Subject: Load-carrying robot for our field teams

We are a technical service company that supplies relief teams, and we build and repair our field equipment ourselves. Our people carry generators, pumps and hoses over ground that no van can cross. We need a four-wheeled outdoor robot to do it, by remote control, by following a helper, or by shuttling alone between two points. We would build 10 a year.

It must carry 150 kg, with the load's centre up to 300 mm above the deck. Typical loads are a generator in a DIN 14685 frame, 440 mm wide, 630 mm long and 580 mm high, and 600 x 400 mm crates laid either way round. Two people lift these on, so keep the deck below 750 mm. We lash with stud fittings for ISO 7166 rail and with hooked straps, pulled to about 2 kN.

Loaded, it has to climb, descend, cross and hold on 20° slopes, in any heading. All four wheels should keep pulling when one front wheel drops 80 mm into a rut, loaded or empty. We want 120 mm of ground clearance and at least 1.5 m/s on the flat. It must pass a 1 m wide opening and be no longer than 1,300 mm. Empty, it should weigh 120 kg, so that four people can lift it.

Our kit runs on 48 V. Reckon with a mean draw of 450 W on rough ground, for three hours.

It works in rain, mud and darkness, and must be visible from all sides. People walk beside it, so we need stop buttons on the vehicle and a stop by radio. With the power off it must hold still, yet we must be able to tow it when it is dead. Fuses must be reachable with the load aboard.

---

**What the slope asks of each wheel**

My mass sum comes to about 137 kg, so I size for 287 kg, or 2,815 N. On 20° that pulls downhill with 2,815 x sin 20° = 963 N. Rolling resistance, taken as 5% of the load on the ground, adds 132 N. I estimate the loaded centre of mass at 659 mm. With a 600 mm wheelbase, the rear pair then carries 0.5 + 659 x tan 20° / 600 = 0.9 of the weight uphill. On 490 mm tyres each rear wheel needs (963 + 132) x 0.9 / 2 x 0.245 = 121 N m.

**Load above the wheels**

A deck between the wheels would lower the load. But a 600 mm crate laid across, plus two 190 mm tyres, takes 980 mm and leaves 10 mm a side in a 1 m opening. So the deck goes over the tyres, 1,100 x 780 mm, with the top of its mat at 644 mm. The 13 kg battery hangs low between the axles.

**Four wheels down, yet no falling over**

With two rigid axles, a wheel over a rut hangs. With a front axle that rocks freely, the hull rests on two rear tyres and a pivot 245 mm high. At mid-wheelbase that support line is 157 mm out and 122 mm up, so the hull falls onto its stops at arctan(157 / 537) = 16°. That fails the side slope.

I therefore let the front axle rock ±10° against two preloaded coil springs. The worst slanting descent needs about 131 N m to steady the hull. The ground can turn the empty axle with only about 204 N m before a wheel lifts. The spring has to work between those two estimates.

It has 6 mm wire, 50 mm outside diameter and 9.5 active coils: 81,500 x 6⁴ / (8 x 44³ x 9.5) = 16.3 N/mm. Pressed from 173 to 111 mm it gives 1,012 N, which at 142 mm from the axis makes 144 N m. At 10° it is 23.9 mm shorter and pushes with 1,401 N, on a lever of 135 mm, which makes 189 N m.

Acetal plungers pass the force to bars in the hull. Aluminium blocks end the swing, with a tyre still 53 mm below the light band. The axle turns on hollow, hard-anodised pins in PTFE-lined bushes.

**A drive inside each axle end**

One motor a side with chains would need less installed torque. But its chain would have to follow a front wheel that moves 315 x sin 10° = 55 mm up and down. Each wheel gets its own drive instead, and the robot steers by the speed difference of its sides.

A 2.7 N m motor through a 50:1 planetary gearbox gives 2.7 x 50 x 0.95 = 128 N m, rated at 125, against the 121 needed. The controllers limit the peak to 180 N m; the gearbox takes 200. Turning on the spot on level ground, at a friction of 0.7, asks at most 0.7 x 704 x 300 / 315 x 0.245 = 115 N m. At 3,750 rpm the wheel turns at 75 rpm, or 1.9 m/s.

A spring-applied 2.4 N m brake holds 120 N m at the wheel. The heavier pair on a slope needs 963 x 0.9 / 2 x 0.245 = 106 N m each.

The wheel shaft is 42CrMo4 and runs in two 6206 bearings 48 mm apart. Scrubbing sideways with 1,190 N on the wheel, whose centre is 61 mm outside the inner bearing, loads the outer one with 1,190 x (0.7 x 245 + 61) / 48 = 5.8 kN, below its static rating of about 11 kN. The 21.5 mm neck sees 16 x 180,000 / (π x 21.5³) = 92 MPa at peak torque. A floating splined sleeve joins gearbox and shaft, so wheel loads stay out of the gearbox. The bearing housings reach into the rims, which lets two drives lie end to end in one axle.

**A hull that carries and stays dry**

The deck's supports stand right over the top rails. From there the load runs through 3 mm 5052 side walls into four 12 mm 6061 bulkheads, and so to the axles. Seams are filled with silicone, hatches have gaskets, and a membrane vent lets the hull breathe. Two fans stir the air inside, and the sheet sheds the 120 W of computer and converter at about 120 / (5 x 1.2) = 20 K above the outside air. The heat of the controllers, and of the motors in their closed axle boxes, has still to be worked out.

**Where the straps pull**

Four eyes sit on the outer deck beams, and ISO 7166 rails run along all four sides. Tenons tie the side rails to the middle beams, so that a ring doesn't pull on the plate's free edge.

An eye is 116 mm outside the beam's foot, where screw and access holes leave a section modulus of about 1,750 mm³: 2,000 x 116 / 1,750 = 133 MPa. A side-rail ring near a beam's end is 253 mm out and would give the same section 289 MPa if one beam took it alone. That is above the yield of 6061-T6, about 275 MPa. A ring 128 mm past one middle beam, with the other 430 mm away, even loads the near one with 2,000 x 558 / 430 = 2,595 N.

So the two middle beams are 70 mm wide, where the outer ones are 40. That leaves about 3,480 mm³ at the foot: 2,595 x 253 / 3,480 = 189 MPa. The deck plate helps by an amount I haven't established.

**Power, stopping and sensing**

A 48 V, 30 Ah pack feeds four controllers through two contactors. Four stop buttons and the radio stop act on a safety relay, which slows the wheels, then opens the contactors and drops the brakes. Two buttons sit at the hull's front corners and two at the edges of the rear plate, since someone at the tail would have to reach past 1.1 m of deck to the front pair. For towing, a key switch puts a 24 V, 2 Ah buffer battery on the four 10 W brakes: 48 / 40 = 1.2 h.

A loaded 20° descent returns (963 - 132) x 1.9 = 1.6 kW at the wheels, about 1.3 kW after losses. A 1,500 W chopper takes it for 60 s.

The nose carries a 3D laser scanner, with a depth camera in a hood above it and ultrasonic and laser distance sensors beside it. Motors, gearboxes, brakes, bearings, wheels, these sensors, controllers and computer are bought; the motors' encoder boards and an interface board are our own.

Each drive's phase, encoder and brake cables leave along the axle box's centre line, through a hollow pivot pin in front and a hollow spacer at the rear, so rocking only twists the front ones. Inside the hull, cables follow lanes along the walls.

**Ten a year without moulds**

Sheet parts are laser-cut and, where needed, bent. Bulkheads and the axle boxes' upright walls are milled from plate, with threads in their edges. Housings are turned, with the seats that must align bored in one chucking. Covers are filament-printed in ASA, each with a flat face for the bed. Lashing rails are sawn from profile.

**Building and opening it**

Both axles are closed first, then stood on the floor between their bulkheads. A hand press holds the front axle's upper plate down against 2 x 1,012 N while its screws go in. Trays, walls, end plates, roof, battery and deck follow, and the wheels go on near the end.

The fuses lie behind side covers held by four screws each. A drive comes out sideways with its end of the axle box, once sealant, screws and dowels are out.

**Check against the brief**

- 150 kg payload: brakes and bearings met, as worked above; the motors stay open until the climb is reworked; the whole robot to be load-tested.
- Loads: the generator, or a crate laid either way round, fits the 620 x 900 mm mat. Met.
- Deck height: 644 mm. Met.
- Lashing at 2 kN: the beams hold it at the eyes and at the side-rail rings, by calculation. The eyes' own fixing and the side rails' joints to the beams are to be tested; limit the side-rail rings to 1 kN until then. The end rails are to be tested too.
- 20° climbing and holding: holding is met on torque. Climbing leaves only 3% to the drives' rating and has to be worked out again, in every heading, for the longer wheelbase and the added mass; grip to be tested.
- 20° descent: met for 60 s at full speed with a full battery, or about 115 m. After that the robot has to slow down.
- 20° in any heading: I estimate tipping at about 20.5° in the worst heading, but 19.9° when left and right wheels brake alike. Missed in that case, and without margin otherwise. The wheels must stand further apart, across and lengthways, with stronger roll springs to match. By how much has to be worked out within your size limits, and it adds mass.
- 80 mm rut: needs 7.3° of rock and 177 N m, against about 204 empty. By calculation the wheel stays down, but lightly loaded, with (204 - 177) / 0.63 = 43 N. Whether it still pulls is to be tested, and the stronger roll springs need this sum again.
- Clearance: 137 mm under the floor's screw heads. Met.
- Speed: 1.9 m/s. Met.
- Size: 820 mm wide, about 870 mm with the front axle fully rocked, and 1,167 mm from scanner dome to switch handle. Met.
- Mass: about 137 kg against 120. Missed; four people lift 34 kg each. Without its wheels, 5.6 kg each, it weighs 137 - 22 = 115 kg, but the changes named here may use up the 5 kg to spare; would you take them off to lift it?
- Running time: 48 x 30 / 450 = 3.2 h. Met with a new pack; little is left for ageing or cold. Below 3 x 450 / 48 = 28 Ah it misses the three hours, so a larger pack has to be worked out, with its mass.
- Rain and mud: to be tested.
- Darkness: a 12 W lamp lights the way ahead, and the laser scanner needs no light; driving at night is to be tested.
- Visibility: a light band runs all round. Met.
- Stops and towing: provided, with a stop button near each corner of the hull; to be tested.
- Remote control, following and shuttling: to be tested. The robot carries the radio receiver; the hand-held transmitter is still to be chosen. No sensor looks backwards, so the software turns it round before it returns. Its tail swings out sideways as it turns, so it needs sensors that watch both flanks as well as the rear and stop it for people.
- Fuses with the load aboard: met for the main fuse and those of converter, motors and chopper. Missed for the small ones in the converter and the batteries. These have to stay at their sources, so smaller ones in the same leads must blow first, in a fuse block behind the side covers. Room for it has still to be found. The battery comes out only with the deck off.
- 10 a year: no piece needs a mould. The lashing rails' section, with its groove for the light band, may need an extrusion die of its own. Cost isn't worked out.

The wider and longer stance with its roll springs, the sensors for flanks and rear, the larger pack and the block for the small fuses aren't drawn yet. All of them come before release, as do a tilt test of the wider stance and your answer on the lifting.

design.py (build123d, millimetres) builds the pieces and their assembly, and ends with product, the parts list, where each made piece names the folder of its shop programs. Its other words: bodies: what moves as one, the first standing still; joins: how the copies of a body hold; joints: a tree, each at 0 in the pose drawn; holds_by: the pair that keeps a setting, or hand, or load; stops: copies that meet at the end of a range; couples: gears, screws, belts and cables; followers: pushed along until they touch; rolls: how it runs on the floor; springs: their two ends; cables: drawn only; order: each copy with the way it comes from, and how far; show: about six seconds of the product at work; along: threaded on before the wire is fixed; carries: the load of its use; yearly: how many are made in a year; spec: the ratings, loads, sizes and flows of such a product; drives: what moves each axis; tools: tool points with their payload; unit: two parts of one bought reducer or screw; tolerances: datums, sizes and fits that matter, by piece. Part 1 of 4:

FILE: design.py
"""Rescue carrier robot: four driven wheels, a rocking front axle, a sensor nose and a lit load deck with a generator on it.

x to the robot's left, y to its rear, z up; the origin is on the floor amid the wheels.
"""
import functools
import math

from build123d import *


# ---- Wheels
TRACK, WHEELBASE, TYRE_D, TYRE_W = 630, 600, 490, 190
AXLE_Y, AXLE_Z = WHEELBASE / 2, TYRE_D / 2
TREAD_ROWS, TREAD_DEPTH, CROWN_R, BLOCK, DIMPLE = 58, 6, 170, (19, 15), (8, 3)
RIM_D, RIM_SEAT_D, RIM_WELL_D, RIM_W, RIM_T = 230, 203, 178, 146, 3  # 8 inch rim
STUD_CIRCLE, WHEEL_PILOT_D, VALVE_TURN = 100, 60, 130  # wheel face 4 x M10 on 100, pilot 60
ROCK = 10  # swing of the front axle each way

# ---- Wheel drive: faces along the axle, from the robot's middle
BRAKE_X, SHIELD_X, MOTOR_X, GEAR_X, CHEEK_X, HUB_X = 16, 33, 40, 87, 157, 177
STUB_X, THREAD_X, INNER_X, SHOULDER_X, HUB_END_X, FLANGE_X, FACE_X = 209, 237, 246, 310, 320, 322, 332
RATIO = 50
HUB_BEARING, MOTOR_BEARING = (30, 62, 16), (15, 28, 7)  # 6206 and 6902
SPACER_L = SHOULDER_X - INNER_X - 2 * HUB_BEARING[2]
SEAL_D, SEAL_W, CLIP_D, CLIP_T, LOCKNUT_W = 40, 7, 65, 2, 7  # DIN 3760 40 x 62 x 7, DIN 472 62 x 2, KM6
HUB_D, HUB_FLANGE_T, HUB_SPIGOT_D, HUB_CIRCLE, WHEEL_FLANGE_D = 76, 12, 84, 100, 124
SPLINE_MODULE, SPLINE_TEETH, SPLINE_L, BACKLASH, NECK_D = 1.25, 20, 16, 0.15, 21.5  # involute, 20 degrees
SPLINE_D = SPLINE_MODULE * SPLINE_TEETH
SPLINE_TIP_D, SPLINE_ROOT_D = SPLINE_D + 2 * SPLINE_MODULE, SPLINE_D - 2.5 * SPLINE_MODULE
COLLAR_X, COUPLING_D, COUPLING_BORE, COUPLING_ROOT_D, COUPLING_FLOAT = 164, 35, 23.5, 28.1, 0.5
COUPLING_L = THREAD_X - COLLAR_X - 2 * COUPLING_FLOAT
GEAR_D, GEAR_PILOT_D, GEAR_CIRCLE, RECESS_DEPTH = 90, 55, 72, 10
MOTOR_D, MOTOR_PILOT_D, TIE_CIRCLE, MOTOR_WALL, SHIELD_PILOT = 104, 50, 95, 8, 2
STATOR_D, STATOR_BORE, STACK_L, STACK_X, WINDING_L = 85, 54, 26, 47.5, 4.5
ROTOR_SEAT_D, ROTOR_END_D, FLAT_AT, ROTOR_FROM_X, ROTOR_TO_X = 30, 12, 5, 12.5, 103
BRAKE_D, BRAKE_CIRCLE, LEAD_R, BRAKE_PLUG, MOTOR_PLUG = 68, 58, 38, (28, -6.3, 4), (16, 22, 9)
ENCODER_D, ENCODER_PITCH, ENCODER_GAP, PCB_T = 44, 32, 6, 1.6
WAVE_D, WAVE_BORE, WAVE_T, WAVE_FREE, WAVE_ROOM = 27.5, 21.5, 0.3, 1.7, 1.5
MAGNET_D, MAGNET_T, LEAD_D, CLIP_GROOVE, RELIEF = 6, 2.5, 7, 2.15, 2.4
PRESS, SLIP, GLUE = 0.012, 0.04, 0.06  # on a shaft's diameter
EDGE_BREAK = 0.3  # the chamfer on cut edges that a hand meets; it is cut, but not drawn
LEAD_IN, POCKET_CORNER, ACCESS_D, COUNTERSINK_D, COUNTERBORE_D = 0.4, 10, 16, 11.4, 10.5
FLANGE_WINDOW_D, FLANGE_WINDOW_CIRCLE, SHAFT_HOLLOW = 24, 94, ((44, 9), (20, 26))  # the hollow's diameters and depths

# ---- Axle box and its pivot
CHEEK, WEB_T, AXLE_PLATE_T, SPRING_PLATE_T, AXLE_PLATE_W = 116, 12, 3, 8, 150
WEB_Y = CHEEK / 2 + WEB_T
CHEEK_MID = (CHEEK_X + HUB_X) / 2
CHEEK_TOP_HOLE, CHEEK_SIDE_HOLE, CHEEK_DOWEL, WEB_HOLE_X = 30, 25, 46, (45, 135)
DOWEL_D, DOWEL_SEAT, DOWEL_L, DOWEL_HOLE_DEPTH = 8, 7.98, 24, 14  # an undersize reamer makes the seat that keeps each dowel
WEB_POCKET, WEB_POCKET_X = (110, 71, 9), 97
PIVOT_D, PIVOT_BORE, PIVOT_PILOT_D, PIVOT_FLANGE_D, PIVOT_FLANGE_T, PIVOT_CIRCLE = 30, 22, 30, 74, 8, 56
PIVOT_SHOULDER_D, SPACER_WAIST_D, SPACER_FLANGE_T = 40, 44, 12  # the shoulder takes a V-ring VA-40
BUSH_D, BUSH_L, BUSH_COLLAR_D, BUSH_COLLAR, END_PLAY = 34, 16, 42, 2, 0.3  # flanged bush ISO 3547, 30 x 34 x 16
SPRING_X, SPRING_Y, SPRING_EAR = 142, 99, 25
EAR_HOLE_X, SPRING_PLATE_POCKET = (115, 155), (260, 110, 6)  # with the web's outer hole, a row of three screws holds each ear
SPRING_D, SPRING_WIRE, SPRING_COILS, SPRING_FREE = 50, 6, 9.5, 173  # long and soft, so that its force rises little over the stroke; shot-peened
PLUNGER_HOLE, PLUNGER_PLAY, PLUNGER_BODY_D, PLUNGER_COLLAR_D, PLUNGER_COLLAR_T, PLUNGER_CROWN_R, PLUNGER_STROKE, PLUNGER_GAP = 24, 0.3, 36.5, 49, 5, 50, 26, 0.2
SPRING_L = CHEEK - PLUNGER_COLLAR_T
STOP_BLOCK_L, STOP_BLOCK_PITCH, STOP_BLOCK_GRIP = 40, 22, 10

# ---- Hull: the outline is that of the side walls, which the end plates, floor and top cover
HULL_W, SHEET, BEND_R = 300, 3, 3
WALL_X = HULL_W / 2 - SHEET
FRONT_Y, REAR_Y, FLOOR_Z, TOP_Z, LOW_KNEE_Z, HIGH_KNEE_Z, SLANT = -527, 557, 143, 520, 228, 446, 30
LOW_RUN, HIGH_RUN = ((z * math.tan(math.radians(SLANT))) for z in (LOW_KNEE_Z - FLOOR_Z, TOP_Z - HIGH_KNEE_Z))
FRONT_LINE = [(FRONT_Y + HIGH_RUN, TOP_Z), (FRONT_Y, HIGH_KNEE_Z), (FRONT_Y, LOW_KNEE_Z), (FRONT_Y + LOW_RUN, FLOOR_Z)]
REAR_LINE = [(REAR_Y - LOW_RUN, FLOOR_Z), (REAR_Y, LOW_KNEE_Z), (REAR_Y, TOP_Z)]
ROOF_Z = TOP_Z + SHEET
ARCH_TOP, ARCH_W, ARCH_KNEE_Z = 190, 276, 235  # the axles' windows
ARCH_SPRING_Y = 126  # the front window's rear edge clears the roll spring
SEAM, BEAD = 1.5, 3  # gaps that sealant fills, and its beads in corners
TUNNEL, BULKHEAD_T, BULKHEAD_TOP, TRAY_T = 310, 12, 383, 4
BULKHEAD_Y = [s * AXLE_Y + t * (TUNNEL + BULKHEAD_T) / 2 for s in (-1, 1) for t in (-1, 1)]
BULKHEAD_SIDE_Z, BULKHEAD_FOOT_X, BULKHEAD_HEAD_X, BULKHEAD_RIM = (212, 312, 368), 100, 60, 22
BAR, STOP_BAR, RIB_W = 20, 25, 22
BAR_X, STOP_X, STOP_Z = WALL_X - BAR / 2, WALL_X - STOP_BAR / 2, BULKHEAD_TOP - STOP_BAR / 2
STOP_SIDE_Y, STOP_TOP_Y = (-77, -26, 26, 77), (-125, -52, 52, 125)
RAIL_FROM, RAIL_TO = -455, REAR_Y - RIB_W
RAIL_SIDE_Y, RAIL_TOP_Y = (-350, -287, -170, -90, 250, 400, 492), (-435, -110, 40, 190, 520)
FRONT_RIB_HOLES = [(-516, 410), (-516, 334), (-516, 244), (-480, 166)]
REAR_RIB_HOLES = [(546, 480), (546, 400), (546, 320), (546, 244), (510, 166)]
FRONT_SCREW_Z, REAR_SCREW_Z, CHIN_SCREW_S, BROW_SCREW_S, TOW_EYE_S = (275, 366, 430), (275, 366, 440, 505), 48, 72, 28
TRAY_Z, POWER_Z = BULKHEAD_TOP + TRAY_T, BULKHEAD_TOP + 2 * TRAY_T
HATCH_W, HATCH_LIP, HATCH_CORNER, HATCH_SKIN, HATCH_HOLE_IN, HATCH_HOLE_END, HATCH_PITCH = 250, 28, 12, 3, 9, 40, 150
HATCH, FRONT_HATCH = (96, 498, 14), (-250, 182, 6)  # y, long, thick
GASKET_IN, GASKET_T, REBATE = 17, 3, 2  # the hatch comes down on the roof, and its rebate leaves the foam two thirds of its thickness
VENT_AT, BAND_SOCKET_AT, USB_AT, ROOF_HOLE, BAND_PLUG_H = (80, -95), (0, 500), (0, -420), 16.5, 42
USB_HOLE, STOP_HOLE, GROMMET_GRIP, GROMMET_ROOM = 22, 10, 1, 3

# ---- Nose, pods and what sits on the end plates
SCANNER_Z, SCANNER_D, RING_D, CUP_D, CUP_L, CUP_FLOOR, SCANNER_CIRCLE = 424, 86, 102, 92, 60, 4, 60
CUP_THREAD, CUP_NUT_T, CUP_WASHER_T, CUP_WASHER_SET = 20, 6, 2, 1.6  # the rubber washer keeps the nut tight on the plastic nose
CUP_PIN_D, CUP_PIN_CIRCLE = 3, 96
SCANNER_RING, SCANNER_REBATE = (82, 2.5), (82.4, 3.6)  # O-ring, and the rebate in the scanner's foot
RING_LEAD_IN = (0.8, 2.2)  # wide and long: the O-ring enters the cup over 20 degrees
NOSE_W, NOSE_CHIN_W, NOSE_CHIN_Z, NOSE_CHEEK_Z, NOSE_BROW_Z, NOSE_PROUD = 146, 86, 344, 436, 505, 20
NOSE_BOSS_D, NOSE_BOSS_L, NOSE_SCREW, SLEEVE_D, NOSE_INSERT = 106, 24, (35, 361), 7.5, (58, 70)
AERIAL_D, AERIAL_H, AERIAL_AT, AERIAL_TILT = 38, 9, (40, -540, 503), 35
HOOD_FROM, HOOD_TO, HOOD_H, COVER_T = -513, -350, 62, 3
HOOD_BOSSES = [(s * 62, y) for s in (-1, 1) for y in (-466, -375)]
CAMERA, CAMERA_Z, CAMERA_BACK, CAMERA_PITCH, BEZEL, WINDOW = (114, 25, 25), 554, -484, 45, (128, 45, 3), (112, 26, 2)
BRACKET, BRACKET_HOLE = (64, 32, 42, 2), (20, 20)  # wide, foot, high, thick
LAMP, LAMP_Z, LAMP_PITCH, LAMP_CUPS = (158, 42, 10), 304, 147, 6
SONAR_D, SONAR_AT, SONAR_EAR, SONAR_TURN, SONAR_HOLE = 26, (99, 390), 29, 22, 28
FLANK, FLANK_X, FLANK_S, FLANK_PITCH = (26, 70, 16), 97, 45, 56
POD_TURN, POD_W, POD_BUTTON = 35, 57, (28, -17)
POD_FACE = [(-18, -92), (18, -80), (55, -22), *((u, u * math.sin(math.radians(POD_TURN)) * math.tan(math.radians(SLANT))) for u in (POD_W, -18))]  # level on top; it starts inside the hull
POD_BOSSES, POD_CABLE, POD_LAND = [(10, -57), (68, -30)], (43, -36), 1.2
COWL_Y, COWL_TOP_W, COWL_LOW_W, COWL_H, COWL_PROUD = 82, 244, 148, 138, 50
COWL_HIGH_BOSSES, COWL_LOW_BOSSES, COWL_GRIP = [(u, -9) for u in (-98, 0, 98)], [(0, -122.5)], 6  # a driver reaches them all past the tyres
FUSE_WINDOW, FUSE_WINDOW_Z, FUSE_LAND, FUSE_WALL = (110, 76, 10), 448, 8, 1.8  # behind each side pod
FAN, FAN_T, FAN_PITCH, FAN_X, FAN_Y, FAN_RISE = 80, 25, 71.5, 55, 286, 48  # 80 mm fan
FAN_BRACKET, FAN_FOOT_HOLE = (200, 26, 92, 2), (80, 16)  # wide, foot, high, thick
SWITCH_AT, SOCKET_AT, RESET_AT, RELEASE_AT, PANEL_SWITCH_L = (65, 478), (-75, 420), (-25, 420), (25, 420), 30
REAR_STOP = (109, 478)  # a stop button at each edge of the rear plate
EYE_D, EYE_WIRE, EYE_RISE, EYE_STUD = 50, 7, 26, 18

# ---- Deck
DECK_W, DECK_L, DECK_CUT, DECK_Y, DECK_Z, DECK_T = 780, 1100, 160, 40, 642, 4
MAT, MAT_CUT = (620, 900, 2), 135
TRACK_W, TRACK_H, TRACK_PITCH, TRACK_HOLE_D, TRACK_SLOT, TRACK_LIP, TRACK_DEPTH = 30, 25, 25.4, 20, 10.8, 3, 8  # airline lashing rail, ISO 7166
TRACK_STUD, TRACK_DRAIN_EVERY, TRACK_SCREW_SUNK = (19.05, 9.5), 3, 15  # head and neck of a fitting's stud
SIDE_TRACK_L, END_TRACK_L, CORNER_L = DECK_L - 2 * DECK_CUT, DECK_W - 2 * DECK_CUT, DECK_CUT * math.sqrt(2)
SIDE_TRACK_HOLES, END_TRACK_HOLES, CORNER_HOLES, TRACK_HOLE_IN = (-340, -204, -68, 68, 204, 340), (-180, -60, 60, 180), (-65, 65), 19
MITRE = 22.5
BAND_IN, BAND_W, BAND_H, BAND_SUNK = 12, 12, 20, 4
BEAM, BEAM_L, BEAM_WALL, BEAM_SCREW_X = (40, 25), 620, 3, (-290, -190, 190, 290)
BEAM_GAP, TENON = 0.5, (63, 18.4, 12)  # the middle beams reach out to the side rails, whose tenons slide into them
MIDDLE_BEAM_W = 70  # wider than the end beams, since a ring on a side rail pulls further out than an eye
MIDDLE_BEAM_L = DECK_W - 2 * (TRACK_W + BEAM_GAP)
BEAM_Z = DECK_Z - DECK_T - BEAM[1]
SUPPORT_Y, SUPPORT_PITCH, SUPPORT_FEET, SUPPORT_EAR = (DECK_Y - 310, DECK_Y + 310), 190, 248, 12
HORN_ROOT, HORN_TIP, HORN_GAP, HORN_ACCESS_D = 53, 23, 0.2, 14  # each support's horn reaches out to an end rail
BEAM_Y = [y + s * SUPPORT_PITCH / 2 for y in SUPPORT_Y for s in (-1, 1)]
END_BEAM_Y, MIDDLE_BEAM_Y = (BEAM_Y[0], BEAM_Y[-1]), BEAM_Y[1:-1]
TENON_X = [y - DECK_Y for y in MIDDLE_BEAM_Y]  # along a side rail
DECK_EYE_X, RING_PITCHES = 253, ((5.5,), (-6.5, 9.5))

# ---- Cargo
CARGO, CARGO_Y, CARGO_TUBE, CARGO_CORNER, COOLER_Z = (440, 630, 580), -35, 26, 40, 252
CARGO_Z = DECK_Z + MAT[2]
STRAP_W, STRAP_T, STRAP_TOP_Y, HOOK_L, HOOK_WIRE, HOOK_MOUTH = 34, 2, (-155, 90), 78, 6, 20

# ---- Electrics
PACK, PACK_Z, PACK_PLAY, PACK_LUG, PACK_LUG_AT = (186, 194, 260), 155, 2, (28, 21, 8), (60, 108)
PACK_PORTS, PACK_PLUG_H = {"plus": (45, 70), "charge": (0, 70), "minus": (-45, 70)}, 22
RISER_Y, RISER, EAR, PLUG_H, STRIP_X = 116, (48, 24, 10), 12, 6, 121
HOLDER, HOLDER_Y, HOLDER_Z = (29, 40, 10), (-190, -40, 230), 497
UNITS = {  # case, and where its plugs stand on it
    "Motor controller": ((86, 84, 30), {"motor": (0, 28), "encoder": (-20, 28), "brake": (20, 28), "supply": (28, 0), "in": (-28, -28), "out": (0, -28), "stop in": (-28, 0), "stop out": (28, -28)}),
    "Safety relay": ((84, 44, 44), {"left": (32, -11), "right": (16, -11), "board": (0, -11), "radio": (-16, -11),
                                    "supply": (32, 11), "reset": (16, 11), "drives": (0, 11), "first coil": (-16, 11), "second coil": (-32, 11)}),
    "Radio": ((66, 44, 22), {"aerial": (-20, -10), "stop": (20, 10), "data": (-20, 10)}),
    "Inertial sensor": ((36, 36, 16), {"data": (0, 0)}),
    "Computer": ((110, 100, 52), {"supply": (40, -30), "can": (-42, -36), "camera": (-42, -18), "scanner": (-42, 0), "radio": (-42, 18), "imu": (-42, 36)}),
    "Converter": ((110, 70, 34), {"plus": (42, 20), "minus": (-42, 22), "computer": (20, 22), "board": (-42, -20), "scanner": (-42, 0), "relay": (-20, -20), "release": (0, -20)}),
    "Brake chopper": ((190, 90, 40), {"bus": (-80, 0)}),
    "Fuse holder": ((70, 40, 30), {"in": (-22, 9), "out": (22, 9), "converter": (22, -9)}),
    "Contactor": ((50, 44, 46), {"in": (-10, 0), "out": (10, 0), "coil": (0, 15)}),
    "Bus block": ((84, 44, 28), {"minus": (10, -11), "chopper": (10, 11), "converter": (-10, 11), "plus": (-30, 11), 0: (-30, -11), 1: (-10, -11), 2: (30, 11), 3: (30, -11)}),
    "Release battery": ((110, 44, 40), {"charge": (42, 5), "key": (0, -1)}),
}
CONTROLLER_AT = (65, 205)
UNIT_PLACES = {
    "Motor controller": [Pos(0, 0, TRAY_Z) * Rot(0, 0, a) * Pos(s * CONTROLLER_AT[0], -CONTROLLER_AT[1]) for a in (0, 180) for s in (1, -1)],
    "Safety relay": [Pos(65, -295, TRAY_Z)], "Radio": [Pos(-65, -295, TRAY_Z)], "Inertial sensor": [Pos(92, -385, TRAY_Z)],
    "Computer": [Pos(-62, 382, TRAY_Z) * Rot(0, 0, 90)], "Converter": [Pos(72, 382, TRAY_Z) * Rot(0, 0, 90)], "Brake chopper": [Pos(0, REAR_Y, 300) * Rot(90, 0, 0)],
    **{name: [Pos(s * STRIP_X, y, POWER_Z) * Rot(0, 0, 90) for y in row]
       for name, s, row in (("Fuse holder", 1, [COWL_Y]), ("Release battery", 1, [-60]), ("Contactor", -1, [-95, -19]), ("Bus block", -1, [78]))},
}
BOARD, BOARD_CORNER, BOARD_AT, BOARD_RISE = (150, 90), 3, (-20, -392), 8
BOARD_HOLES = [(s * (BOARD[0] / 2 - 5), t * (BOARD[1] / 2 - 5)) for s in (-1, 1) for t in (-1, 1)]
BOARD_PLUGS = {"supply": (-54, 36), "band": (-32, 36), "lamp": (-16, 36), "right fan": (0, 36), "left fan": (16, 36), "relay": (36, 36), "can": (55, 36),
               "right sonar": (-52, -36), "right flank": (-30, -36), "left flank": (30, -36), "left sonar": (52, -36)}

PITCH = {3: 0.5, 4: 0.7, 5: 0.8, 6: 1, 8: 1.25, 10: 1.5}
CLEAR = {3: 3.4, 4: 4.5, 5: 5.5, 6: 6.6, 8: 9, 10: 11}
THREAD_DEPTH = {5: 10, 6: 15, 8: 19}
CLINCH_HOLE = {4: 5.4, 5: 6.4, 6: 8.7}
INSERT_L = 6
UP, DOWN = (Align.CENTER, Align.CENTER, Align.MIN), (Align.CENTER, Align.CENTER, Align.MAX)
CUT = Mode.SUBTRACT
X, Y, Z = Vector(1, 0, 0), Vector(0, 1, 0), Vector(0, 0, 1)


# ======== Sketches and features that many pieces share
def sin(degrees):
    return math.sin(math.radians(degrees))


def cos(degrees):
    return math.cos(math.radians(degrees))


def facing(at, way, x=None):
    """A place whose z points that way."""
    return Plane(origin=at, x_dir=x, z_dir=way).location


def circle_of(d, count, start=0):
    return [(d / 2 * cos(start + 360 * k / count), d / 2 * sin(start + 360 * k / count)) for k in range(count)]


def outline(points, plane=Plane.XY, corner=0):
    with BuildSketch(plane) as sketch:
        with BuildLine():
            Polyline(*points, close=True)
        make_face()
        if corner:
            fillet(sketch.vertices(), corner)
    return sketch.sketch


def panel(w, h, corner, at=((0, 0),), plane=Plane.XY):
    with BuildSketch(plane) as sketch:
        with Locations(*at):
            RectangleRounded(w, h, corner) if corner else Rectangle(w, h)
    return sketch.sketch


def octagon(w, length, cut, inset=0.0, plane=Plane.XY):
    with BuildSketch(plane) as sketch:
        Rectangle(w - 2 * inset, length - 2 * inset)
        chamfer(sketch.vertices(), cut - inset * (2 - math.sqrt(2)))
    return sketch.sketch


def steps(start, *lands, mode=Mode.ADD):
    """Turned diameters from z = start on: each land is (diameter, z at which it ends)."""
    points, z = [(0, start)], start
    for d, end in lands:
        points += [(d / 2, z), (d / 2, end)]
        z = end
    revolve(outline([*points, (0, z)], Plane.XZ), Axis.Z, mode=mode)


def lead_in(part, size, *rims):
    """Chamfers the round edges given as (diameter, z)."""
    edges = part.edges().filter_by(GeomType.CIRCLE)
    chamfer([e for e in edges if any(abs(2 * e.radius - d) < 0.08 and (e.arc_center - Z * z).length < 0.01 for d, z in rims)], size)


def holes(d, points, z, depth=None):
    """Holes down from the face at z; to z = 0 if no depth is given."""
    with Locations(*[(*p, z) for p in points]):
        Cylinder(d / 2, depth or z, align=DOWN, mode=CUT)


def bores(d, places, depth):
    with Locations(*places):
        Cylinder(d / 2, depth, align=DOWN, mode=CUT)


@functools.cache
def tap_form(d):
    """A blind thread, with the tap drill's hole and point under it."""
    core, deep = round(d - PITCH[d], 1) / 2, THREAD_DEPTH[d] + 3.5 * PITCH[d]
    with BuildPart() as form:
        revolve(outline([(0, 0), (d / 2, 0), (d / 2, -THREAD_DEPTH[d]), (core, -THREAD_DEPTH[d]), (core, -deep), (0, -deep - 0.6 * core)], Plane.XZ), Axis.Z)
    return form.part


def tapped(d, places):
    form = tap_form(d)
    with Locations(*places):
        add(form, mode=CUT)


def folded(line, thickness, radius, plane):
    """The section of a bent sheet whose inner face runs along line, with the metal on its right."""
    with BuildSketch(plane) as sketch:
        with BuildLine():
            FilletPolyline(*line, radius=radius)
            offset(amount=thickness, side=Side.RIGHT)
        make_face()
    return sketch.sketch


def flank(tip_d, thickness):
    """Points up one involute flank of a spline tooth that lies along x; thickness is that on the pitch circle."""
    base = SPLINE_D / 2 * cos(20)

    def involute(r):
        return math.degrees(math.sqrt((r / base) ** 2 - 1) - math.acos(base / r))

    radii = (base, (base + tip_d / 2) / 2, tip_d / 2)
    angles = [math.degrees(thickness / SPLINE_D) + involute(SPLINE_D / 2) - involute(r) for r in radii]
    return [(r * cos(a), r * sin(a)) for r, a in zip((SPLINE_ROOT_D / 2 - 0.3, *radii), (angles[0], *angles))]


SHAFT_FLANK, COUPLING_FLANK = flank(SPLINE_TIP_D, math.pi * SPLINE_MODULE / 2 - BACKLASH), flank(COUPLING_ROOT_D, math.pi * SPLINE_MODULE / 2)


def spline(side, core_d, z):
    other = [(x, -y) for x, y in side]
    with BuildSketch() as tooth:
        with BuildLine():
            Polyline(side[1], side[0], other[0], other[1])
            ThreePointArc(*side[1:])
            ThreePointArc(*other[1:])
            Line(side[-1], other[-1])
        make_face()
    with BuildSketch(Plane.XY.offset(z)) as sketch:
        Circle(core_d / 2)
        with PolarLocations(0, SPLINE_TEETH):
            add(tooth.sketch)
    return sketch.sketch


def spline_lead_in(z, way):
    """Chamfers the teeth at the end of a shaft, which lies that way from z."""
    r = SPLINE_TIP_D / 2
    revolve(outline([(r - 1.5, z), (r + 1, z), (r + 1, z + 2.5 * way)], Plane.XZ), Axis.Z, mode=CUT)


def d_bore(z):
    with BuildSketch(Plane.XY.offset(z)) as sketch:
        Circle(ROTOR_END_D / 2)
        with Locations((FLAT_AT + 0.02, 0)):
            Rectangle(ROTOR_END_D, ROTOR_END_D, align=(Align.MIN, Align.CENTER), mode=CUT)
    return sketch.sketch


# Places on the outer faces of the end plates: x across, and s along a slant from its knee.
BROW, CHIN, TAIL = Vector(0, -cos(SLANT), sin(SLANT)), Vector(0, -cos(SLANT), -sin(SLANT)), Vector(0, cos(SLANT), -sin(SLANT))


def on_front(x, z, out=0):
    return facing((x, FRONT_Y - SHEET - out, z), -Y, X)


def on_rear(x, z, out=0):
    return facing((x, REAR_Y + SHEET + out, z), Y, -X)


def on_brow(x, s, out=0):
    return facing(Vector(x, FRONT_Y + s * sin(SLANT), HIGH_KNEE_Z + s * cos(SLANT)) + BROW * (SHEET + out), BROW, X)


def on_chin(x, s, out=0):
    return facing(Vector(x, FRONT_Y + s * sin(SLANT), LOW_KNEE_Z - s * cos(SLANT)) + CHIN * (SHEET + out), CHIN, X)


def on_tail(x, s, out=0):
    return facing(Vector(x, REAR_Y - s * sin(SLANT), LOW_KNEE_Z - s * cos(SLANT)) + TAIL * (SHEET + out), TAIL, -X)


def front_screws(x, out=0):
    return [*(on_front(x, z, out) for z in FRONT_SCREW_Z), on_chin(x, CHIN_SCREW_S, out), on_brow(x, BROW_SCREW_S, out)]


def rear_screws(x, out=0):
    return [*(on_rear(x, z, out) for z in REAR_SCREW_Z), on_tail(x, CHIN_SCREW_S, out)]


def seen_from(origin, places):
    return [origin.inverse() * place for place in places]


FLIP = Rot(180, 0, 0)
SIDES = (1, -1)
WALL = facing((0, 0, 0), X, Y)  # flat pieces that stand lengthwise: their x is the robot's y, their y its z
STUDS, HUB_HOLES, GEAR_HOLES = circle_of(STUD_CIRCLE, 4, 45), circle_of(HUB_CIRCLE, 4), circle_of(GEAR_CIRCLE, 4, 45)
TIE_HOLES, BRAKE_HOLES, PIVOT_HOLES = circle_of(TIE_CIRCLE, 4, 45), circle_of(BRAKE_CIRCLE, 3, 60), circle_of(PIVOT_CIRCLE, 4, 45)
ENCODER_HOLES, SCANNER_HOLES = circle_of(ENCODER_PITCH, 2, 90), circle_of(SCANNER_CIRCLE, 4, 45)
AXLE_PLATE_HOLES = [(s * x, t * y) for x, y in ((CHEEK_MID, CHEEK_TOP_HOLE), *((x, WEB_Y - WEB_T / 2) for x in WEB_HOLE_X)) for s in SIDES for t in SIDES]
WEB_HOLES, WEB_DOWELS = ([(s * CHEEK_MID, t * z) for s in SIDES for t in SIDES] for z in (CHEEK_SIDE_HOLE, CHEEK_DOWEL))
PIVOT_DOWELS, SPRING_HOLES = circle_of(PIVOT_CIRCLE, 2), [(s * SPRING_X, SPRING_Y) for s in SIDES]
SPRING_PLATE_HOLES = [*AXLE_PLATE_HOLES, *((s * x, WEB_Y - WEB_T / 2) for x in EAR_HOLE_X for s in SIDES)]
STOP_BLOCK_HOLES = [(0, s * STOP_BLOCK_PITCH / 2) for s in SIDES]
VALVE = Rot(0, 0, VALVE_TURN) * facing((RIM_WELL_D / 2, 0, 26.5), -X, Z)
POD_Y = FRONT_Y + HIGH_RUN
STOP_CABLE = (POD_Y + POD_CABLE[0], TOP_Z + POD_CABLE[1])
COWL_Z = TOP_Z - 1
FAN_HOLES = [(s * FAN_PITCH / 2, s * FAN_PITCH / 2) for s in SIDES]
FAN_BRACKET_HOLES = [(s * FAN_FOOT_HOLE[0], FAN_Y - FAN_FOOT_HOLE[1]) for s in SIDES]
WALL_HOLES = [*FRONT_RIB_HOLES, *REAR_RIB_HOLES, *((y, TOP_Z - BAR / 2) for y in RAIL_SIDE_Y)]
WALL_BULKHEAD_HOLES = [*((y, z) for y in BULKHEAD_Y for z in BULKHEAD_SIDE_Z), *((a * AXLE_Y + y, STOP_Z) for a in SIDES for y in STOP_SIDE_Y)]
WALL_POD_HOLES = [(POD_Y + u, TOP_Z + v) for u, v in POD_BOSSES]
COWL_RAIL_HOLES, COWL_NUT_HOLES = ([(COWL_Y + u, COWL_Z + v) for u, v in bosses] for bosses in (COWL_HIGH_BOSSES, COWL_LOW_BOSSES))
FLOOR_HOLES = [(s * BULKHEAD_FOOT_X, y) for y in BULKHEAD_Y for s in SIDES]
PACK_HOLES = [(s * PACK_LUG_AT[0], t * PACK_LUG_AT[1]) for t in SIDES for s in SIDES]
TRAY_BAR_HOLES = [(s * STOP_X, a * AXLE_Y + y) for a in (-1, 1) for s in SIDES for y in STOP_TOP_Y]
TRAY_HOLES = [(s * BULKHEAD_HEAD_X, y) for y in BULKHEAD_Y for s in SIDES]
TOP_HOLES = [(s * BAR_X, y) for s in SIDES for y in RAIL_TOP_Y]
FOOT_Y = [y + s * SUPPORT_FEET / 2 for y in SUPPORT_Y for s in SIDES]
FOOT_HOLES = [(s * BAR_X, y) for s in SIDES for y in FOOT_Y]
BRACKET_HOLES = [(s * BRACKET_HOLE[0], CAMERA_BACK + BRACKET_HOLE[1]) for s in SIDES]
SONARS = [on_front(s * SONAR_AT[0], SONAR_AT[1], -SHEET) * Rot(0, 0, -s * SONAR_TURN) for s in SIDES]
SONAR_SCREWS = [at * Pos(0, -SONAR_EAR, SHEET) for at in SONARS]
FLANK_SCREWS = [on_brow(s * FLANK_X, FLANK_S + t * FLANK_PITCH / 2) for s in SIDES for t in SIDES]
NOSE_SCREWS = [on_front(s * NOSE_SCREW[0], NOSE_SCREW[1]) for s in SIDES]
NOSE_INSERTS = [on_brow(s * NOSE_INSERT[0], NOSE_INSERT[1]) for s in SIDES]
LAMP_SCREWS = [on_front(s * LAMP_PITCH / 2, LAMP_Z) for s in SIDES]
FLANKS = [on_brow(s * FLANK_X, FLANK_S) for s in SIDES]
FRONT_LEADS = [*FLANKS, on_front(0, LAMP_Z)]
AERIAL = facing(AERIAL_AT, (0, -cos(AERIAL_TILT), sin(AERIAL_TILT)), X)
NOSE_ORIGIN = Pos(0, FRONT_Y - SHEET, SCANNER_Z)
CUP = on_front(0, SCANNER_Z, NOSE_PROUD)
# The deck's edge pieces lie with their outer face on y = 0 and their top on z = 0.
EDGE_Z = DECK_Z - DECK_T
SIDE_TRACKS = [Pos(0, DECK_Y, EDGE_Z) * Rot(0, 0, a) * Pos(0, -DECK_W / 2) for a in (90, 270)]
END_TRACKS = [Pos(0, DECK_Y, EDGE_Z) * Rot(0, 0, a) * Pos(0, -DECK_L / 2) for a in (0, 180)]
CORNERS = [Pos(s * (DECK_W - DECK_CUT) / 2, DECK_Y + t * (DECK_L - DECK_CUT) / 2, EDGE_Z) * Rot(0, 0, s * (90 + 45 * t)) for s in SIDES for t in SIDES]
TRACK_SCREWS = [at * Pos(x, TRACK_HOLE_IN) for places, row in ((SIDE_TRACKS, SIDE_TRACK_HOLES), (END_TRACKS, END_TRACK_HOLES)) for at in places for x in row]
CORNER_SCREWS = [at * Pos(x, TRACK_HOLE_IN) for at in CORNERS for x in CORNER_HOLES]
BEAM_SCREWS = [Pos(x, y, EDGE_Z) for y in BEAM_Y for x in BEAM_SCREW_X]
BEAM_FEET = [(s * BAR_X, y) for y in BEAM_Y for s in SIDES]
DECK_EYES = [Pos(s * DECK_EYE_X, y, DECK_Z) * Rot(0, 0, s * t * 45) for y, t in ((BEAM_Y[0], 1), (BEAM_Y[-1], -1)) for s in SIDES]


def unit_ears(name):
    return [(s * (UNITS[name][0][0] + EAR) / 2, 0) for s in SIDES]


def unit_screws(low, high):
    """The screws of the units that stand between these two y."""
    return [at * Pos(*p) for name, places in UNIT_PLACES.items() for at in places if low < at.position.Y < high for p in unit_ears(name)]


BAY_Y = BULKHEAD_Y[2] + BULKHEAD_T / 2
FRONT_UNIT_SCREWS, POWER_UNIT_SCREWS, REAR_UNIT_SCREWS = unit_screws(FRONT_Y, -BAY_Y), unit_screws(-BAY_Y, BAY_Y), unit_screws(BAY_Y, REAR_Y)
CHOPPER_SCREWS = [UNIT_PLACES["Brake chopper"][0] * Pos(*p, -SHEET) * FLIP for p in unit_ears("Brake chopper")]


# ======== Wheel
def make_tyre():
    crown, seat, half, bead = TYRE_D / 2 - TREAD_DEPTH, RIM_SEAT_D / 2, TYRE_W / 2, RIM_W / 2 - RIM_T
    centre, reach = crown - CROWN_R, 24

    def on_crown(angle):
        return centre + CROWN_R * cos(angle), CROWN_R * sin(angle)

    with BuildPart() as part:
        with BuildSketch(Plane.XZ):
            with BuildLine():
                ThreePointArc(on_crown(-reach), on_crown(0), on_crown(reach))
                for s in SIDES:
                    ThreePointArc(on_crown(s * reach), (207, s * 87), (183, s * half))
                    ThreePointArc((183, s * half), (146, s * 91), (RIM_D / 2 + 1, s * (bead + 5)))
                    Polyline((RIM_D / 2 + 1, s * (bead + 5)), (RIM_D / 2 + 0.5, s * bead), (seat, s * bead), (seat, s * (bead - 12)), (118, s * (bead - 8)))
                    ThreePointArc((118, s * (bead - 8)), (176, s * 88), (215, s * 66))
                ThreePointArc((215, 66), (crown - 8, 0), (215, -66))
            make_face()
            with Locations(*[(r, s * z) for r, z in ((196, 91), (128, 83)) for s in SIDES]):  # ribs round the sidewalls
                Circle(3)
        revolve(axis=Axis.Z)
        with BuildPart(mode=Mode.PRIVATE) as block:
            extrude(octagon(*BLOCK, 4), TREAD_DEPTH - 0.15)
            extrude(octagon(*BLOCK, 4), -2)
            holes(DIMPLE[0], [(0, 0)], TREAD_DEPTH, DIMPLE[1])
        ribs = [(on_crown(7.5 * k), 7.5 * k, k % 2) for k in range(-3, 4)] + [((211, s * 81), s * 50, 0) for s in SIDES]
        with Locations(*[Rot(0, 0, (row + shift / 2) * 360 / TREAD_ROWS) * Pos(r, 0, z) * Rot(0, 90 - lean, 0) for (r, z), lean, shift in ribs for row in range(TREAD_ROWS)]):
            add(block.part)
    return part.part


def make_rim():
    half, disc, seat, well = RIM_W / 2, FACE_X - TRACK / 2, RIM_SEAT_D / 2, RIM_WELL_D / 2
    ledge = (seat + well) / 2 - 1.5
    outside = [(well + RIM_T, 33), (ledge + RIM_T, 38), (ledge + RIM_T, 48), (seat, 53), (seat, half - RIM_T), (RIM_D / 2, half - RIM_T)]
    inside = [(RIM_D / 2, half), (seat - RIM_T, half), (seat - RIM_T, 54), (ledge, 49), (ledge, 39), (well, 34)]
    upper = outside + inside
    with BuildPart() as part:
        with BuildSketch(Plane.XZ) as section:
            with BuildLine():
                Polyline(*upper, (well, disc + RIM_T), (WHEEL_PILOT_D / 2, disc + RIM_T), (WHEEL_PILOT_D / 2, disc), (well, disc), *[(r, -z) for r, z in upper[::-1]], close=True)
            make_face()
            fillet([v for v in section.vertices() if well - 1 < v.X < seat - 1 and disc + 5 < abs(v.Y) < half - 1], 4)
        revolve(axis=Axis.Z)
        holes(CLEAR[10], STUDS, disc + RIM_T, RIM_T)
        with Locations(VALVE * Pos(0, 0, -1)):  # angled valve
            Cylinder(5.5, 18, align=UP)
            with Locations(facing((0, 0, 12.5), X)):
                Cylinder(4.5, 26, align=UP)
    return part.part


# ======== Hub
def make_wheel_shaft():
    stub, thread, inner, flange, face = (x - SHOULDER_X for x in (STUB_X, THREAD_X, INNER_X, FLANGE_X, FACE_X))
    d = HUB_BEARING[0]
    with BuildPart() as part:  # thread M30 x 1.5; the flange shields the seal from mud
        steps(stub, (NECK_D, thread), (d, inner - 1), (d - RELIEF, inner + 2), (d + PRESS, 0), (SEAL_D, flange), (WHEEL_FLANGE_D, face), (WHEEL_PILOT_D - 0.15, face + 6))
        lead_in(part, 1, (d, thread), (SEAL_D, 0), (WHEEL_FLANGE_D, flange), (WHEEL_FLANGE_D, face), (WHEEL_PILOT_D - 0.15, face + 6))
        extrude(spline(SHAFT_FLANK, SPLINE_ROOT_D, stub), SPLINE_L, dir=Z)
        spline_lead_in(stub, 1)
        for size, depth in SHAFT_HOLLOW:
            holes(size, [(0, 0)], face + 6, depth)
        holes(10, STUDS, face, face - flange)
        holes(FLANGE_WINDOW_D, circle_of(FLANGE_WINDOW_CIRCLE, 4), face, face - flange)  # the driver's way to the housing's screws
    return part.part


def make_bearing_housing():
    inner, shoulder, end = (x - HUB_X for x in (INNER_X, SHOULDER_X, HUB_END_X))
    seat = HUB_BEARING[1]
    with BuildPart() as part:
        steps(-3, (HUB_SPIGOT_D - SLIP, 0), (CHEEK, HUB_FLANGE_T), (HUB_D, end))
        steps(-3, (66, inner - 3), (seat - 7, inner), (seat, shoulder), (CLIP_D, shoulder + CLIP_GROOVE), (seat, end), mode=CUT)
        lead_in(part, 0.8, (HUB_SPIGOT_D, -3), (CHEEK, 0), (CHEEK, HUB_FLANGE_T), (HUB_D, end), (seat, end), (66, -3))
        lead_in(part, 3, (HUB_D, HUB_FLANGE_T))
        holes(CLEAR[8], HUB_HOLES, HUB_FLANGE_T)
    return part.part


def make_tube(outside, bore, length, edge=0.0):
    with BuildPart() as part:
        steps(0, (outside, length))
        steps(0, (bore, length), mode=CUT)
        if edge:
            chamfer(part.edges().filter_by(GeomType.CIRCLE), edge)
    return part.part


def make_inner_spacer():
    return make_tube(38, HUB_BEARING[0] + 0.3, SPACER_L, 0.5)


def make_outer_spacer():
    with BuildPart() as part:  # its rib keeps the inner spacer in line until the shaft is through
        add(make_tube(HUB_BEARING[1] - 0.2, 55, SPACER_L, 0.5))
        steps(SPACER_L / 2 - 1.5, (56, SPACER_L / 2 + 1.5))
        steps(0, (39, SPACER_L), mode=CUT)
    return part.part


def make_outer_ring(inner_d, size):
    _, outside, width = size
    with BuildPart() as part:
        steps(0, (outside, width))
        chamfer(part.edges().filter_by(GeomType.CIRCLE), width / 20)
        steps(0, ((outside + inner_d) / 2 + 1, 0.3), (inner_d + 0.1, width - 0.3), ((outside + inner_d) / 2 + 1, width), mode=CUT)
    return part.part


def make_circlip():
    with BuildPart() as part:
        steps(0, (CLIP_D, CLIP_T))
        steps(0, (56, CLIP_T), mode=CUT)
        with Locations((CLIP_D / 2, 0, 0)):
            Box(16, 14, CLIP_T, align=UP, mode=CUT)
    return part.part


def make_shaft_seal():
    lip, seat = SEAL_D / 2, HUB_BEARING[1] / 2
    with BuildPart() as part:
        revolve(outline([(seat, 0), (seat, SEAL_W), (lip, SEAL_W), (lip, SEAL_W - 1), (lip + 1.5, 4), (lip, 2), (lip + 2.5, 1), (lip + 3, 5), (seat - 2, 5), (seat - 2, 0)], Plane.XZ), Axis.Z)
    return part.part


def make_locknut():
    with BuildPart() as part:
        steps(0, (45, LOCKNUT_W))
        lead_in(part, 3, (45, LOCKNUT_W))
        steps(0, (HUB_BEARING[0], LOCKNUT_W), mode=CUT)
        with PolarLocations(22.5, 4):
            Box(4, 5, LOCKNUT_W, align=UP, mode=CUT)
    return part.part


def make_coupling():
    with BuildPart() as part:  # it floats on both splines, whose backlash takes up 0.3 of offset between gearbox and hub
        add(make_tube(COUPLING_D, COUPLING_BORE, COUPLING_L, 0.6))
        extrude(spline(COUPLING_FLANK, SPLINE_ROOT_D, 0), COUPLING_L, dir=Z, mode=CUT)
    return part.part


# ======== Gearbox and motor
GEAR_L, MOTOR_L = CHEEK_X - GEAR_X, GEAR_X - MOTOR_X
ROTOR_X = GEAR_X - MOTOR_WALL  # the rotor shaft's front shoulder
REAR_BEARING_X = MOTOR_X + SHIELD_PILOT - MOTOR_BEARING[2]
ROTOR_FLATS = [(ROTOR_FROM_X - ROTOR_X, REAR_BEARING_X - 3 - ROTOR_X), (MOTOR_BEARING[2] + 3, ROTOR_TO_X - ROTOR_X)]


def make_gearbox_case():
    with BuildPart() as part:
        steps(-GEAR_L, (MOTOR_D, 10 - GEAR_L), (GEAR_D - 5, -48), (GEAR_D, 0), (GEAR_PILOT_D - SLIP, 3))
        steps(-GEAR_L, (MOTOR_PILOT_D, 3 - GEAR_L), (24.1, -60), (34, -54), (24.1, -50), (60, -16), (25.1, 3), mode=CUT)
        holes(6, GEAR_HOLES, 0, 13)
        holes(4, TIE_HOLES, 10 - GEAR_L, 10)
    return part.part


def make_gearbox_output():
    collar = COLLAR_X - CHEEK_X
    end = collar + SPLINE_L + 2
    with BuildPart() as part:
        steps(-49.8, (59, -16.1), (25, 4), (32, collar), (NECK_D, end))
        extrude(spline(SHAFT_FLANK, SPLINE_ROOT_D, collar), end - collar, dir=Z)
        spline_lead_in(end, -1)
    return part.part


def make_gearbox_input():
    with BuildPart() as part:
        steps(4 - GEAR_L, (24, -59.95), (33, -54.05), (24, -50.2))
        extrude(d_bore(4 - GEAR_L), 14, mode=CUT)
    return part.part


def make_motor_housing():
    _, seat, width = MOTOR_BEARING
    with BuildPart() as part:
        steps(-MOTOR_L, (MOTOR_D, 0), (MOTOR_PILOT_D - SLIP, 2.5))
        steps(-MOTOR_L, (STATOR_D, STACK_X + STACK_L - GEAR_X), (STATOR_D - 4, -MOTOR_WALL), (seat, width + WAVE_ROOM - MOTOR_WALL), (seat - 6, 2.5), mode=CUT)
        lead_in(part, 0.5, (MOTOR_D, -MOTOR_L), (MOTOR_D, 0), (MOTOR_PILOT_D, 2.5), (STATOR_D, -MOTOR_L), (seat, -MOTOR_WALL))
        holes(CLEAR[4], TIE_HOLES, 0, MOTOR_L)
    return part.part


def make_end_shield():
    plate, seat = MOTOR_X - SHIELD_X, MOTOR_BEARING[1]
    top = plate + SHIELD_PILOT
    with BuildPart() as part:
        steps(0, (MOTOR_D, plate), (STATOR_D - SLIP, top))
        steps(0, (seat - 5, REAR_BEARING_X - SHIELD_X), (seat, top), mode=CUT)
        lead_in(part, 0.5, (MOTOR_D, 0), (MOTOR_D, plate), (STATOR_D, top), (seat, top))
        holes(CLEAR[4], TIE_HOLES, plate)
        holes(4, BRAKE_HOLES, top)
        holes(LEAD_D, [(LEAD_R, 0)], top)
    return part.part


def make_stator():
    with BuildPart() as part:
        steps(-WINDING_L, (STATOR_D - 6, 0), (STATOR_D - GLUE, STACK_L), (STATOR_D - 6, STACK_L + WINDING_L))
        steps(-WINDING_L, (STATOR_BORE + 3, 0), (STATOR_BORE, STACK_L), (STATOR_BORE + 3, STACK_L + WINDING_L), mode=CUT)
    return part.part


def make_rotor():
    return make_tube(STATOR_BORE - 1, ROTOR_SEAT_D, STACK_L + 2, 0.4)


def make_rotor_shaft():
    tail, nose, rear, stack = (x - ROTOR_X for x in (ROTOR_FROM_X, ROTOR_TO_X, REAR_BEARING_X, STACK_X - 1))
    d, _, width = MOTOR_BEARING
    end, seat = ROTOR_END_D - SLIP, d + PRESS
    with BuildPart() as part:
        steps(tail, (end, rear - 1), (seat, rear + width), (18.5, stack - 2), (ROTOR_SEAT_D + 4, stack), (ROTOR_SEAT_D - GLUE, -4), (18.5, 0), (seat, width + 1), (end, nose))
        lead_in(part, 0.5, (end, tail), (end, nose), (seat, rear - 1), (seat, width + 1), (ROTOR_SEAT_D - GLUE, -4))
        steps(tail, (MAGNET_D + 0.1, tail + MAGNET_T), mode=CUT)  # the encoder's magnet
        for start, stop in ROTOR_FLATS:
            with Locations((FLAT_AT, 0, start)):
                Box(d, d, stop - start, align=(Align.MIN, Align.CENTER, Align.MIN), mode=CUT)
    return part.part


def make_wave_washer():
    rise = (WAVE_FREE - WAVE_T) / 2
    with BuildLine() as rims:  # three waves, which the housing's floor presses to 1.5 from a free height of 1.7
        for d in (WAVE_BORE, WAVE_D):
            Spline([(d / 2 * cos(a), d / 2 * sin(a), rise * (1 + cos(3 * a))) for a in range(0, 360, 15)], periodic=True)
    with BuildPart() as part:
        extrude(Face.make_surface_from_curves(*rims.edges()), WAVE_T, dir=Z)
    return part.part


def make_brake():
    length = SHIELD_X - BRAKE_X
    with BuildPart() as part:
        steps(0, (BRAKE_D, length))
        steps(0, (20.5, 10), (48, 15), (20.5, length), mode=CUT)
        holes(CLEAR[4], BRAKE_HOLES, length)
        holes(3, ENCODER_HOLES, 7)
        extrude(panel(7, 9, 1, [BRAKE_PLUG[:2]]), -BRAKE_PLUG[2])  # socket
    return part.part


def make_motor_socket():
    w, length, h = MOTOR_PLUG
    with BuildPart() as part:  # its spigot is potted in the end shield, with the stator's leads
        extrude(panel(w, length, 2, [(BRAKE_D / 2 + 1 + w / 2, 0)]), -h)
        with Locations((LEAD_R, 0)):
            Cylinder(LEAD_D / 2 - 0.1, 3, align=UP)
    return part.part


def make_brake_disc():
    with BuildPart() as part:
        steps(4, (20, 10.1), (47, 14.9))
        extrude(d_bore(4), 11, mode=CUT)
    return part.part


def make_encoder_board():
    with BuildPart() as part:
        Cylinder(ENCODER_D / 2, PCB_T, align=UP)
        holes(3.2, ENCODER_HOLES, PCB_T)
    return part.part


# ======== Axle box
CHEEK_DOWELS = [facing((s * CHEEK / 2, u * CHEEK_DOWEL, CHEEK_MID - CHEEK_X), X * s) for s in SIDES for u in SIDES]

def make_cheek():
    t, half = HUB_X - CHEEK_X, CHEEK / 2
    with BuildPart() as part:
        Box(CHEEK, CHEEK, t, align=UP)
        steps(0, (GEAR_PILOT_D, t - RECESS_DEPTH), (HUB_SPIGOT_D, t), mode=CUT)
        holes(CLEAR[6], GEAR_HOLES, t - RECESS_DEPTH)
        holes(8, HUB_HOLES, t)
        lead_in(part, LEAD_IN, (GEAR_PILOT_D, 0), (HUB_SPIGOT_D, t))
        tapped(6, [facing((u * CHEEK_TOP_HOLE, s * half, t / 2), Y * s) for s in SIDES for u in SIDES])
        tapped(6, [facing((s * half, u * CHEEK_SIDE_HOLE, t / 2), X * s) for s in SIDES for u in SIDES])
        bores(DOWEL_D, CHEEK_DOWELS, DOWEL_HOLE_DEPTH)
        with Locations(*[at * Pos(0, 0, -DOWEL_HOLE_DEPTH) for at in CHEEK_DOWELS]):  # the drill's point
            Cone(0, DOWEL_D / 2 - 0.1, 0.3 * (DOWEL_D - 0.2), align=DOWN, mode=CUT)
    return part.part


def make_axle_web():
    w, h, depth = WEB_POCKET
    with BuildPart() as part:
        Box(2 * HUB_X, CHEEK, WEB_T, align=UP)
        extrude(panel(w, h, POCKET_CORNER, [(s * WEB_POCKET_X, 0) for s in SIDES], Plane.XY.offset(WEB_T)), -depth, mode=CUT)
        holes(PIVOT_PILOT_D, [(0, 0)], WEB_T)
        lead_in(part, LEAD_IN, (PIVOT_PILOT_D, WEB_T))
        holes(8, PIVOT_HOLES, WEB_T)
        holes(CLEAR[6], WEB_HOLES, WEB_T)
        holes(DOWEL_SEAT, WEB_DOWELS + PIVOT_DOWELS, WEB_T)
        tapped(6, [facing((u * x, s * CHEEK / 2, WEB_T / 2), Y * s) for s in SIDES for u in SIDES for x in WEB_HOLE_X + EAR_HOLE_X])  # all four webs are alike
    return part.part


def make_axle_plate():
    with BuildPart() as part:
        extrude(panel(2 * HUB_X, AXLE_PLATE_W, 5), AXLE_PLATE_T)
        holes(CLEAR[6], AXLE_PLATE_HOLES, AXLE_PLATE_T)
    return part.part


def make_spring_plate():
    edge, tip = AXLE_PLATE_W / 2, SPRING_Y + SPRING_EAR
    w, h, depth = SPRING_PLATE_POCKET
    half = [(HUB_X, -edge), (HUB_X, edge), (SPRING_X + SPRING_EAR - 4, tip), (SPRING_X - SPRING_EAR + 4, tip), (SPRING_X - 2.5 * SPRING_EAR, edge)]
    with BuildPart() as part:  # the front axle's plate: each roll spring is caged between two of these ears
        extrude(outline([*half, *((-x, y) for x, y in half[::-1])], corner=5), SPRING_PLATE_T, dir=Z)
        extrude(panel(w, h, POCKET_CORNER, plane=Plane.XY.offset(SPRING_PLATE_T)), -depth, mode=CUT)  # inside the box, where the plate is only a cover
        holes(CLEAR[6], SPRING_PLATE_HOLES, SPRING_PLATE_T)
        holes(PLUNGER_HOLE, SPRING_HOLES, SPRING_PLATE_T)
    return part.part


def make_axle_sealant():
    half = CHEEK / 2
    with BuildPart() as part:  # beads along the webs, over the seams of each end and round its bearing housing; they are cut to open the box
        extrude(panel(BEAD, BEAD, 0, [(s * (WEB_Y + BEAD / 2), t * (half - BEAD / 2)) for s in SIDES for t in SIDES], Plane.YZ), HUB_X, both=True)
        with BuildSketch(Plane.YZ.offset(HUB_X), Plane.YZ.offset(-HUB_X - SEAM)):
            with Locations((0, half), (0, -half)):
                Rectangle(2 * (WEB_Y + BEAD), 2 * BEAD)
            with Locations((half, 0), (-half, 0)):
                Rectangle(2 * BEAD, CHEEK)
            Circle(half + BEAD - 1)
            Circle(half + GLUE / 2, mode=CUT)
        extrude(amount=SEAM)
    return part.part


def make_flange_sealant():
    r = PIVOT_FLANGE_D / 2
    with BuildPart() as part:
        revolve(outline([(r, 0), (r + BEAD, 0), (r, BEAD)], Plane.XZ), Axis.Z)
    return part.part


def make_dowel():
    with BuildPart() as part:
        steps(-DOWEL_L, (DOWEL_D + PRESS, 0))
        lead_in(part, 0.8, (DOWEL_D, -DOWEL_L), (DOWEL_D, 0))
        holes(4.2, [(0, 0)], 0, 8)
    return part.part


PIVOT_L = TUNNEL / 2 - WEB_Y  # from the web to the bulkhead
JOURNAL_D = PIVOT_D - 0.12  # the hard coat adds 0.04


def make_pivot_pin():
    end = PIVOT_L + BUSH_L - BUSH_COLLAR + 1
    with BuildPart() as part:  # hollow: the drives' cables leave along the rocking axis
        steps(-4, (PIVOT_PILOT_D - 2 * SLIP, 0), (PIVOT_FLANGE_D, PIVOT_FLANGE_T), (PIVOT_SHOULDER_D, PIVOT_L - BUSH_COLLAR - END_PLAY), (JOURNAL_D, end))
        steps(-4, (PIVOT_BORE, end), mode=CUT)
        lead_in(part, 0.8, (PIVOT_PILOT_D - SLIP, -4), (JOURNAL_D, end), (PIVOT_FLANGE_D, 0), (PIVOT_FLANGE_D, PIVOT_FLANGE_T), (PIVOT_BORE, -4), (PIVOT_BORE, end))
        lead_in(part, 1.2, (PIVOT_SHOULDER_D, PIVOT_FLANGE_T))
        holes(CLEAR[8], PIVOT_HOLES, PIVOT_FLANGE_T)
    return part.part


def make_pivot_bush():
    end = BUSH_L - BUSH_COLLAR
    with BuildPart() as part:
        steps(-BUSH_COLLAR, (BUSH_COLLAR_D, 0), (BUSH_D + 0.05, end))
        steps(-BUSH_COLLAR, (PIVOT_D, end), mode=CUT)
        lead_in(part, 0.6, (BUSH_D + 0.05, end), (PIVOT_D, -BUSH_COLLAR))
    return part.part


def make_pivot_seal():
    r = PIVOT_SHOULDER_D / 2
    with BuildPart() as part:  # it is stretched onto the pin; its lip reaches over the bush's collar and presses on the bulkhead
        revolve(outline([(r - 0.5, -7.5), (r + 4.5, -7.5), (r + 4.5, -5), (r + 2.2, -4), (r + 6, -0.5), (r + 5.3, 0.2), (r + 1.2, -2.6), (r - 0.5, -2.6)], Plane.XZ), Axis.Z)
    return part.part


def make_axle_spacer():
    with BuildPart() as part:  # two dowels in each end take the hull's roll moment
        steps(-4, (PIVOT_PILOT_D - SLIP, 0), (PIVOT_FLANGE_D, SPACER_FLANGE_T), (SPACER_WAIST_D, PIVOT_L - SPACER_FLANGE_T), (PIVOT_FLANGE_D, PIVOT_L), (BUSH_D - SLIP, PIVOT_L + 6))
        steps(-4, (PIVOT_BORE, PIVOT_L + 6), mode=CUT)
        lead_in(part, 0.8, (PIVOT_PILOT_D, -4), (BUSH_D, PIVOT_L + 6), (PIVOT_FLANGE_D, 0), (PIVOT_FLANGE_D, PIVOT_L), (PIVOT_BORE, -4), (PIVOT_BORE, PIVOT_L + 6))
        holes(CLEAR[8], PIVOT_HOLES, PIVOT_L)
        holes(DOWEL_D, PIVOT_DOWELS, PIVOT_L)
    return part.part


STOP_RISE = BULKHEAD_TOP - STOP_BAR - AXLE_Z  # from the rocking axis up to the stop bars
PLUNGER_D, PLUNGER_TOP = PLUNGER_HOLE - PLUNGER_PLAY, STOP_RISE - PLUNGER_GAP
PLUNGER_CROWN = PLUNGER_CROWN_R - math.sqrt(PLUNGER_CROWN_R ** 2 - (PLUNGER_D / 2) ** 2)


def make_roll_spring():
    return make_tube(SPRING_D, SPRING_D - 2 * SPRING_WIRE, SPRING_L)


def make_roll_plunger():
    half, r = CHEEK / 2, PLUNGER_D / 2
    foot, rim = -half - SPRING_PLATE_T - 2, PLUNGER_TOP - PLUNGER_CROWN
    with BuildPart() as part:  # the spring holds its collar against the upper ear, so that it gives only when the hull pushes harder than the preload
        steps(foot, (PLUNGER_D, PLUNGER_STROKE - half), (PLUNGER_BODY_D, half - PLUNGER_COLLAR_T), (PLUNGER_COLLAR_D, half), (PLUNGER_D, rim))
        lead_in(part, 1, (PLUNGER_D, foot))
        with BuildSketch(Plane.XZ):
            with BuildLine():
                Polyline((0, PLUNGER_TOP), (0, rim), (r, rim))
                RadiusArc((r, rim), (0, PLUNGER_TOP), -PLUNGER_CROWN_R)
            make_face()
        revolve(axis=Axis.Z)
    return part.part


def stop_depth(x):
    """How far the axle's upper plate stays below the stop bar, this far out from the bar's middle, at the end of its swing."""
    return STOP_RISE - (CHEEK / 2 + SPRING_PLATE_T + (STOP_X + x) * sin(ROCK)) / cos(ROCK)


def make_stop_block():
    half = STOP_BAR / 2
    with BuildPart() as part:  # the plate meets its whole face
        extrude(outline([(-half, 0), (-half, -stop_depth(-half)), (half, -stop_depth(half)), (half, 0)], Plane.XZ), STOP_BLOCK_L / 2, both=True)
        holes(CLEAR[6], STOP_BLOCK_HOLES, 0, STOP_BLOCK_GRIP)
        holes(COUNTERBORE_D, STOP_BLOCK_HOLES, -STOP_BLOCK_GRIP, STOP_BAR)
    return part.part


# ======== Frame
BULKHEAD_LOW, BULKHEAD_HIGH = FLOOR_Z - AXLE_Z, BULKHEAD_TOP - AXLE_Z
BULKHEAD_POCKET_DEPTH = 9
BULKHEAD_POCKETS = [*((s * (WALL_X - BULKHEAD_RIM - 39), (BULKHEAD_LOW + BULKHEAD_HIGH) / 2, 78, BULKHEAD_TOP - FLOOR_Z - 2 * BULKHEAD_RIM) for s in SIDES),
                    (0, BULKHEAD_HIGH - 45, 74, 70), (0, BULKHEAD_LOW + 33, 74, 46)]  # x, y, wide, high
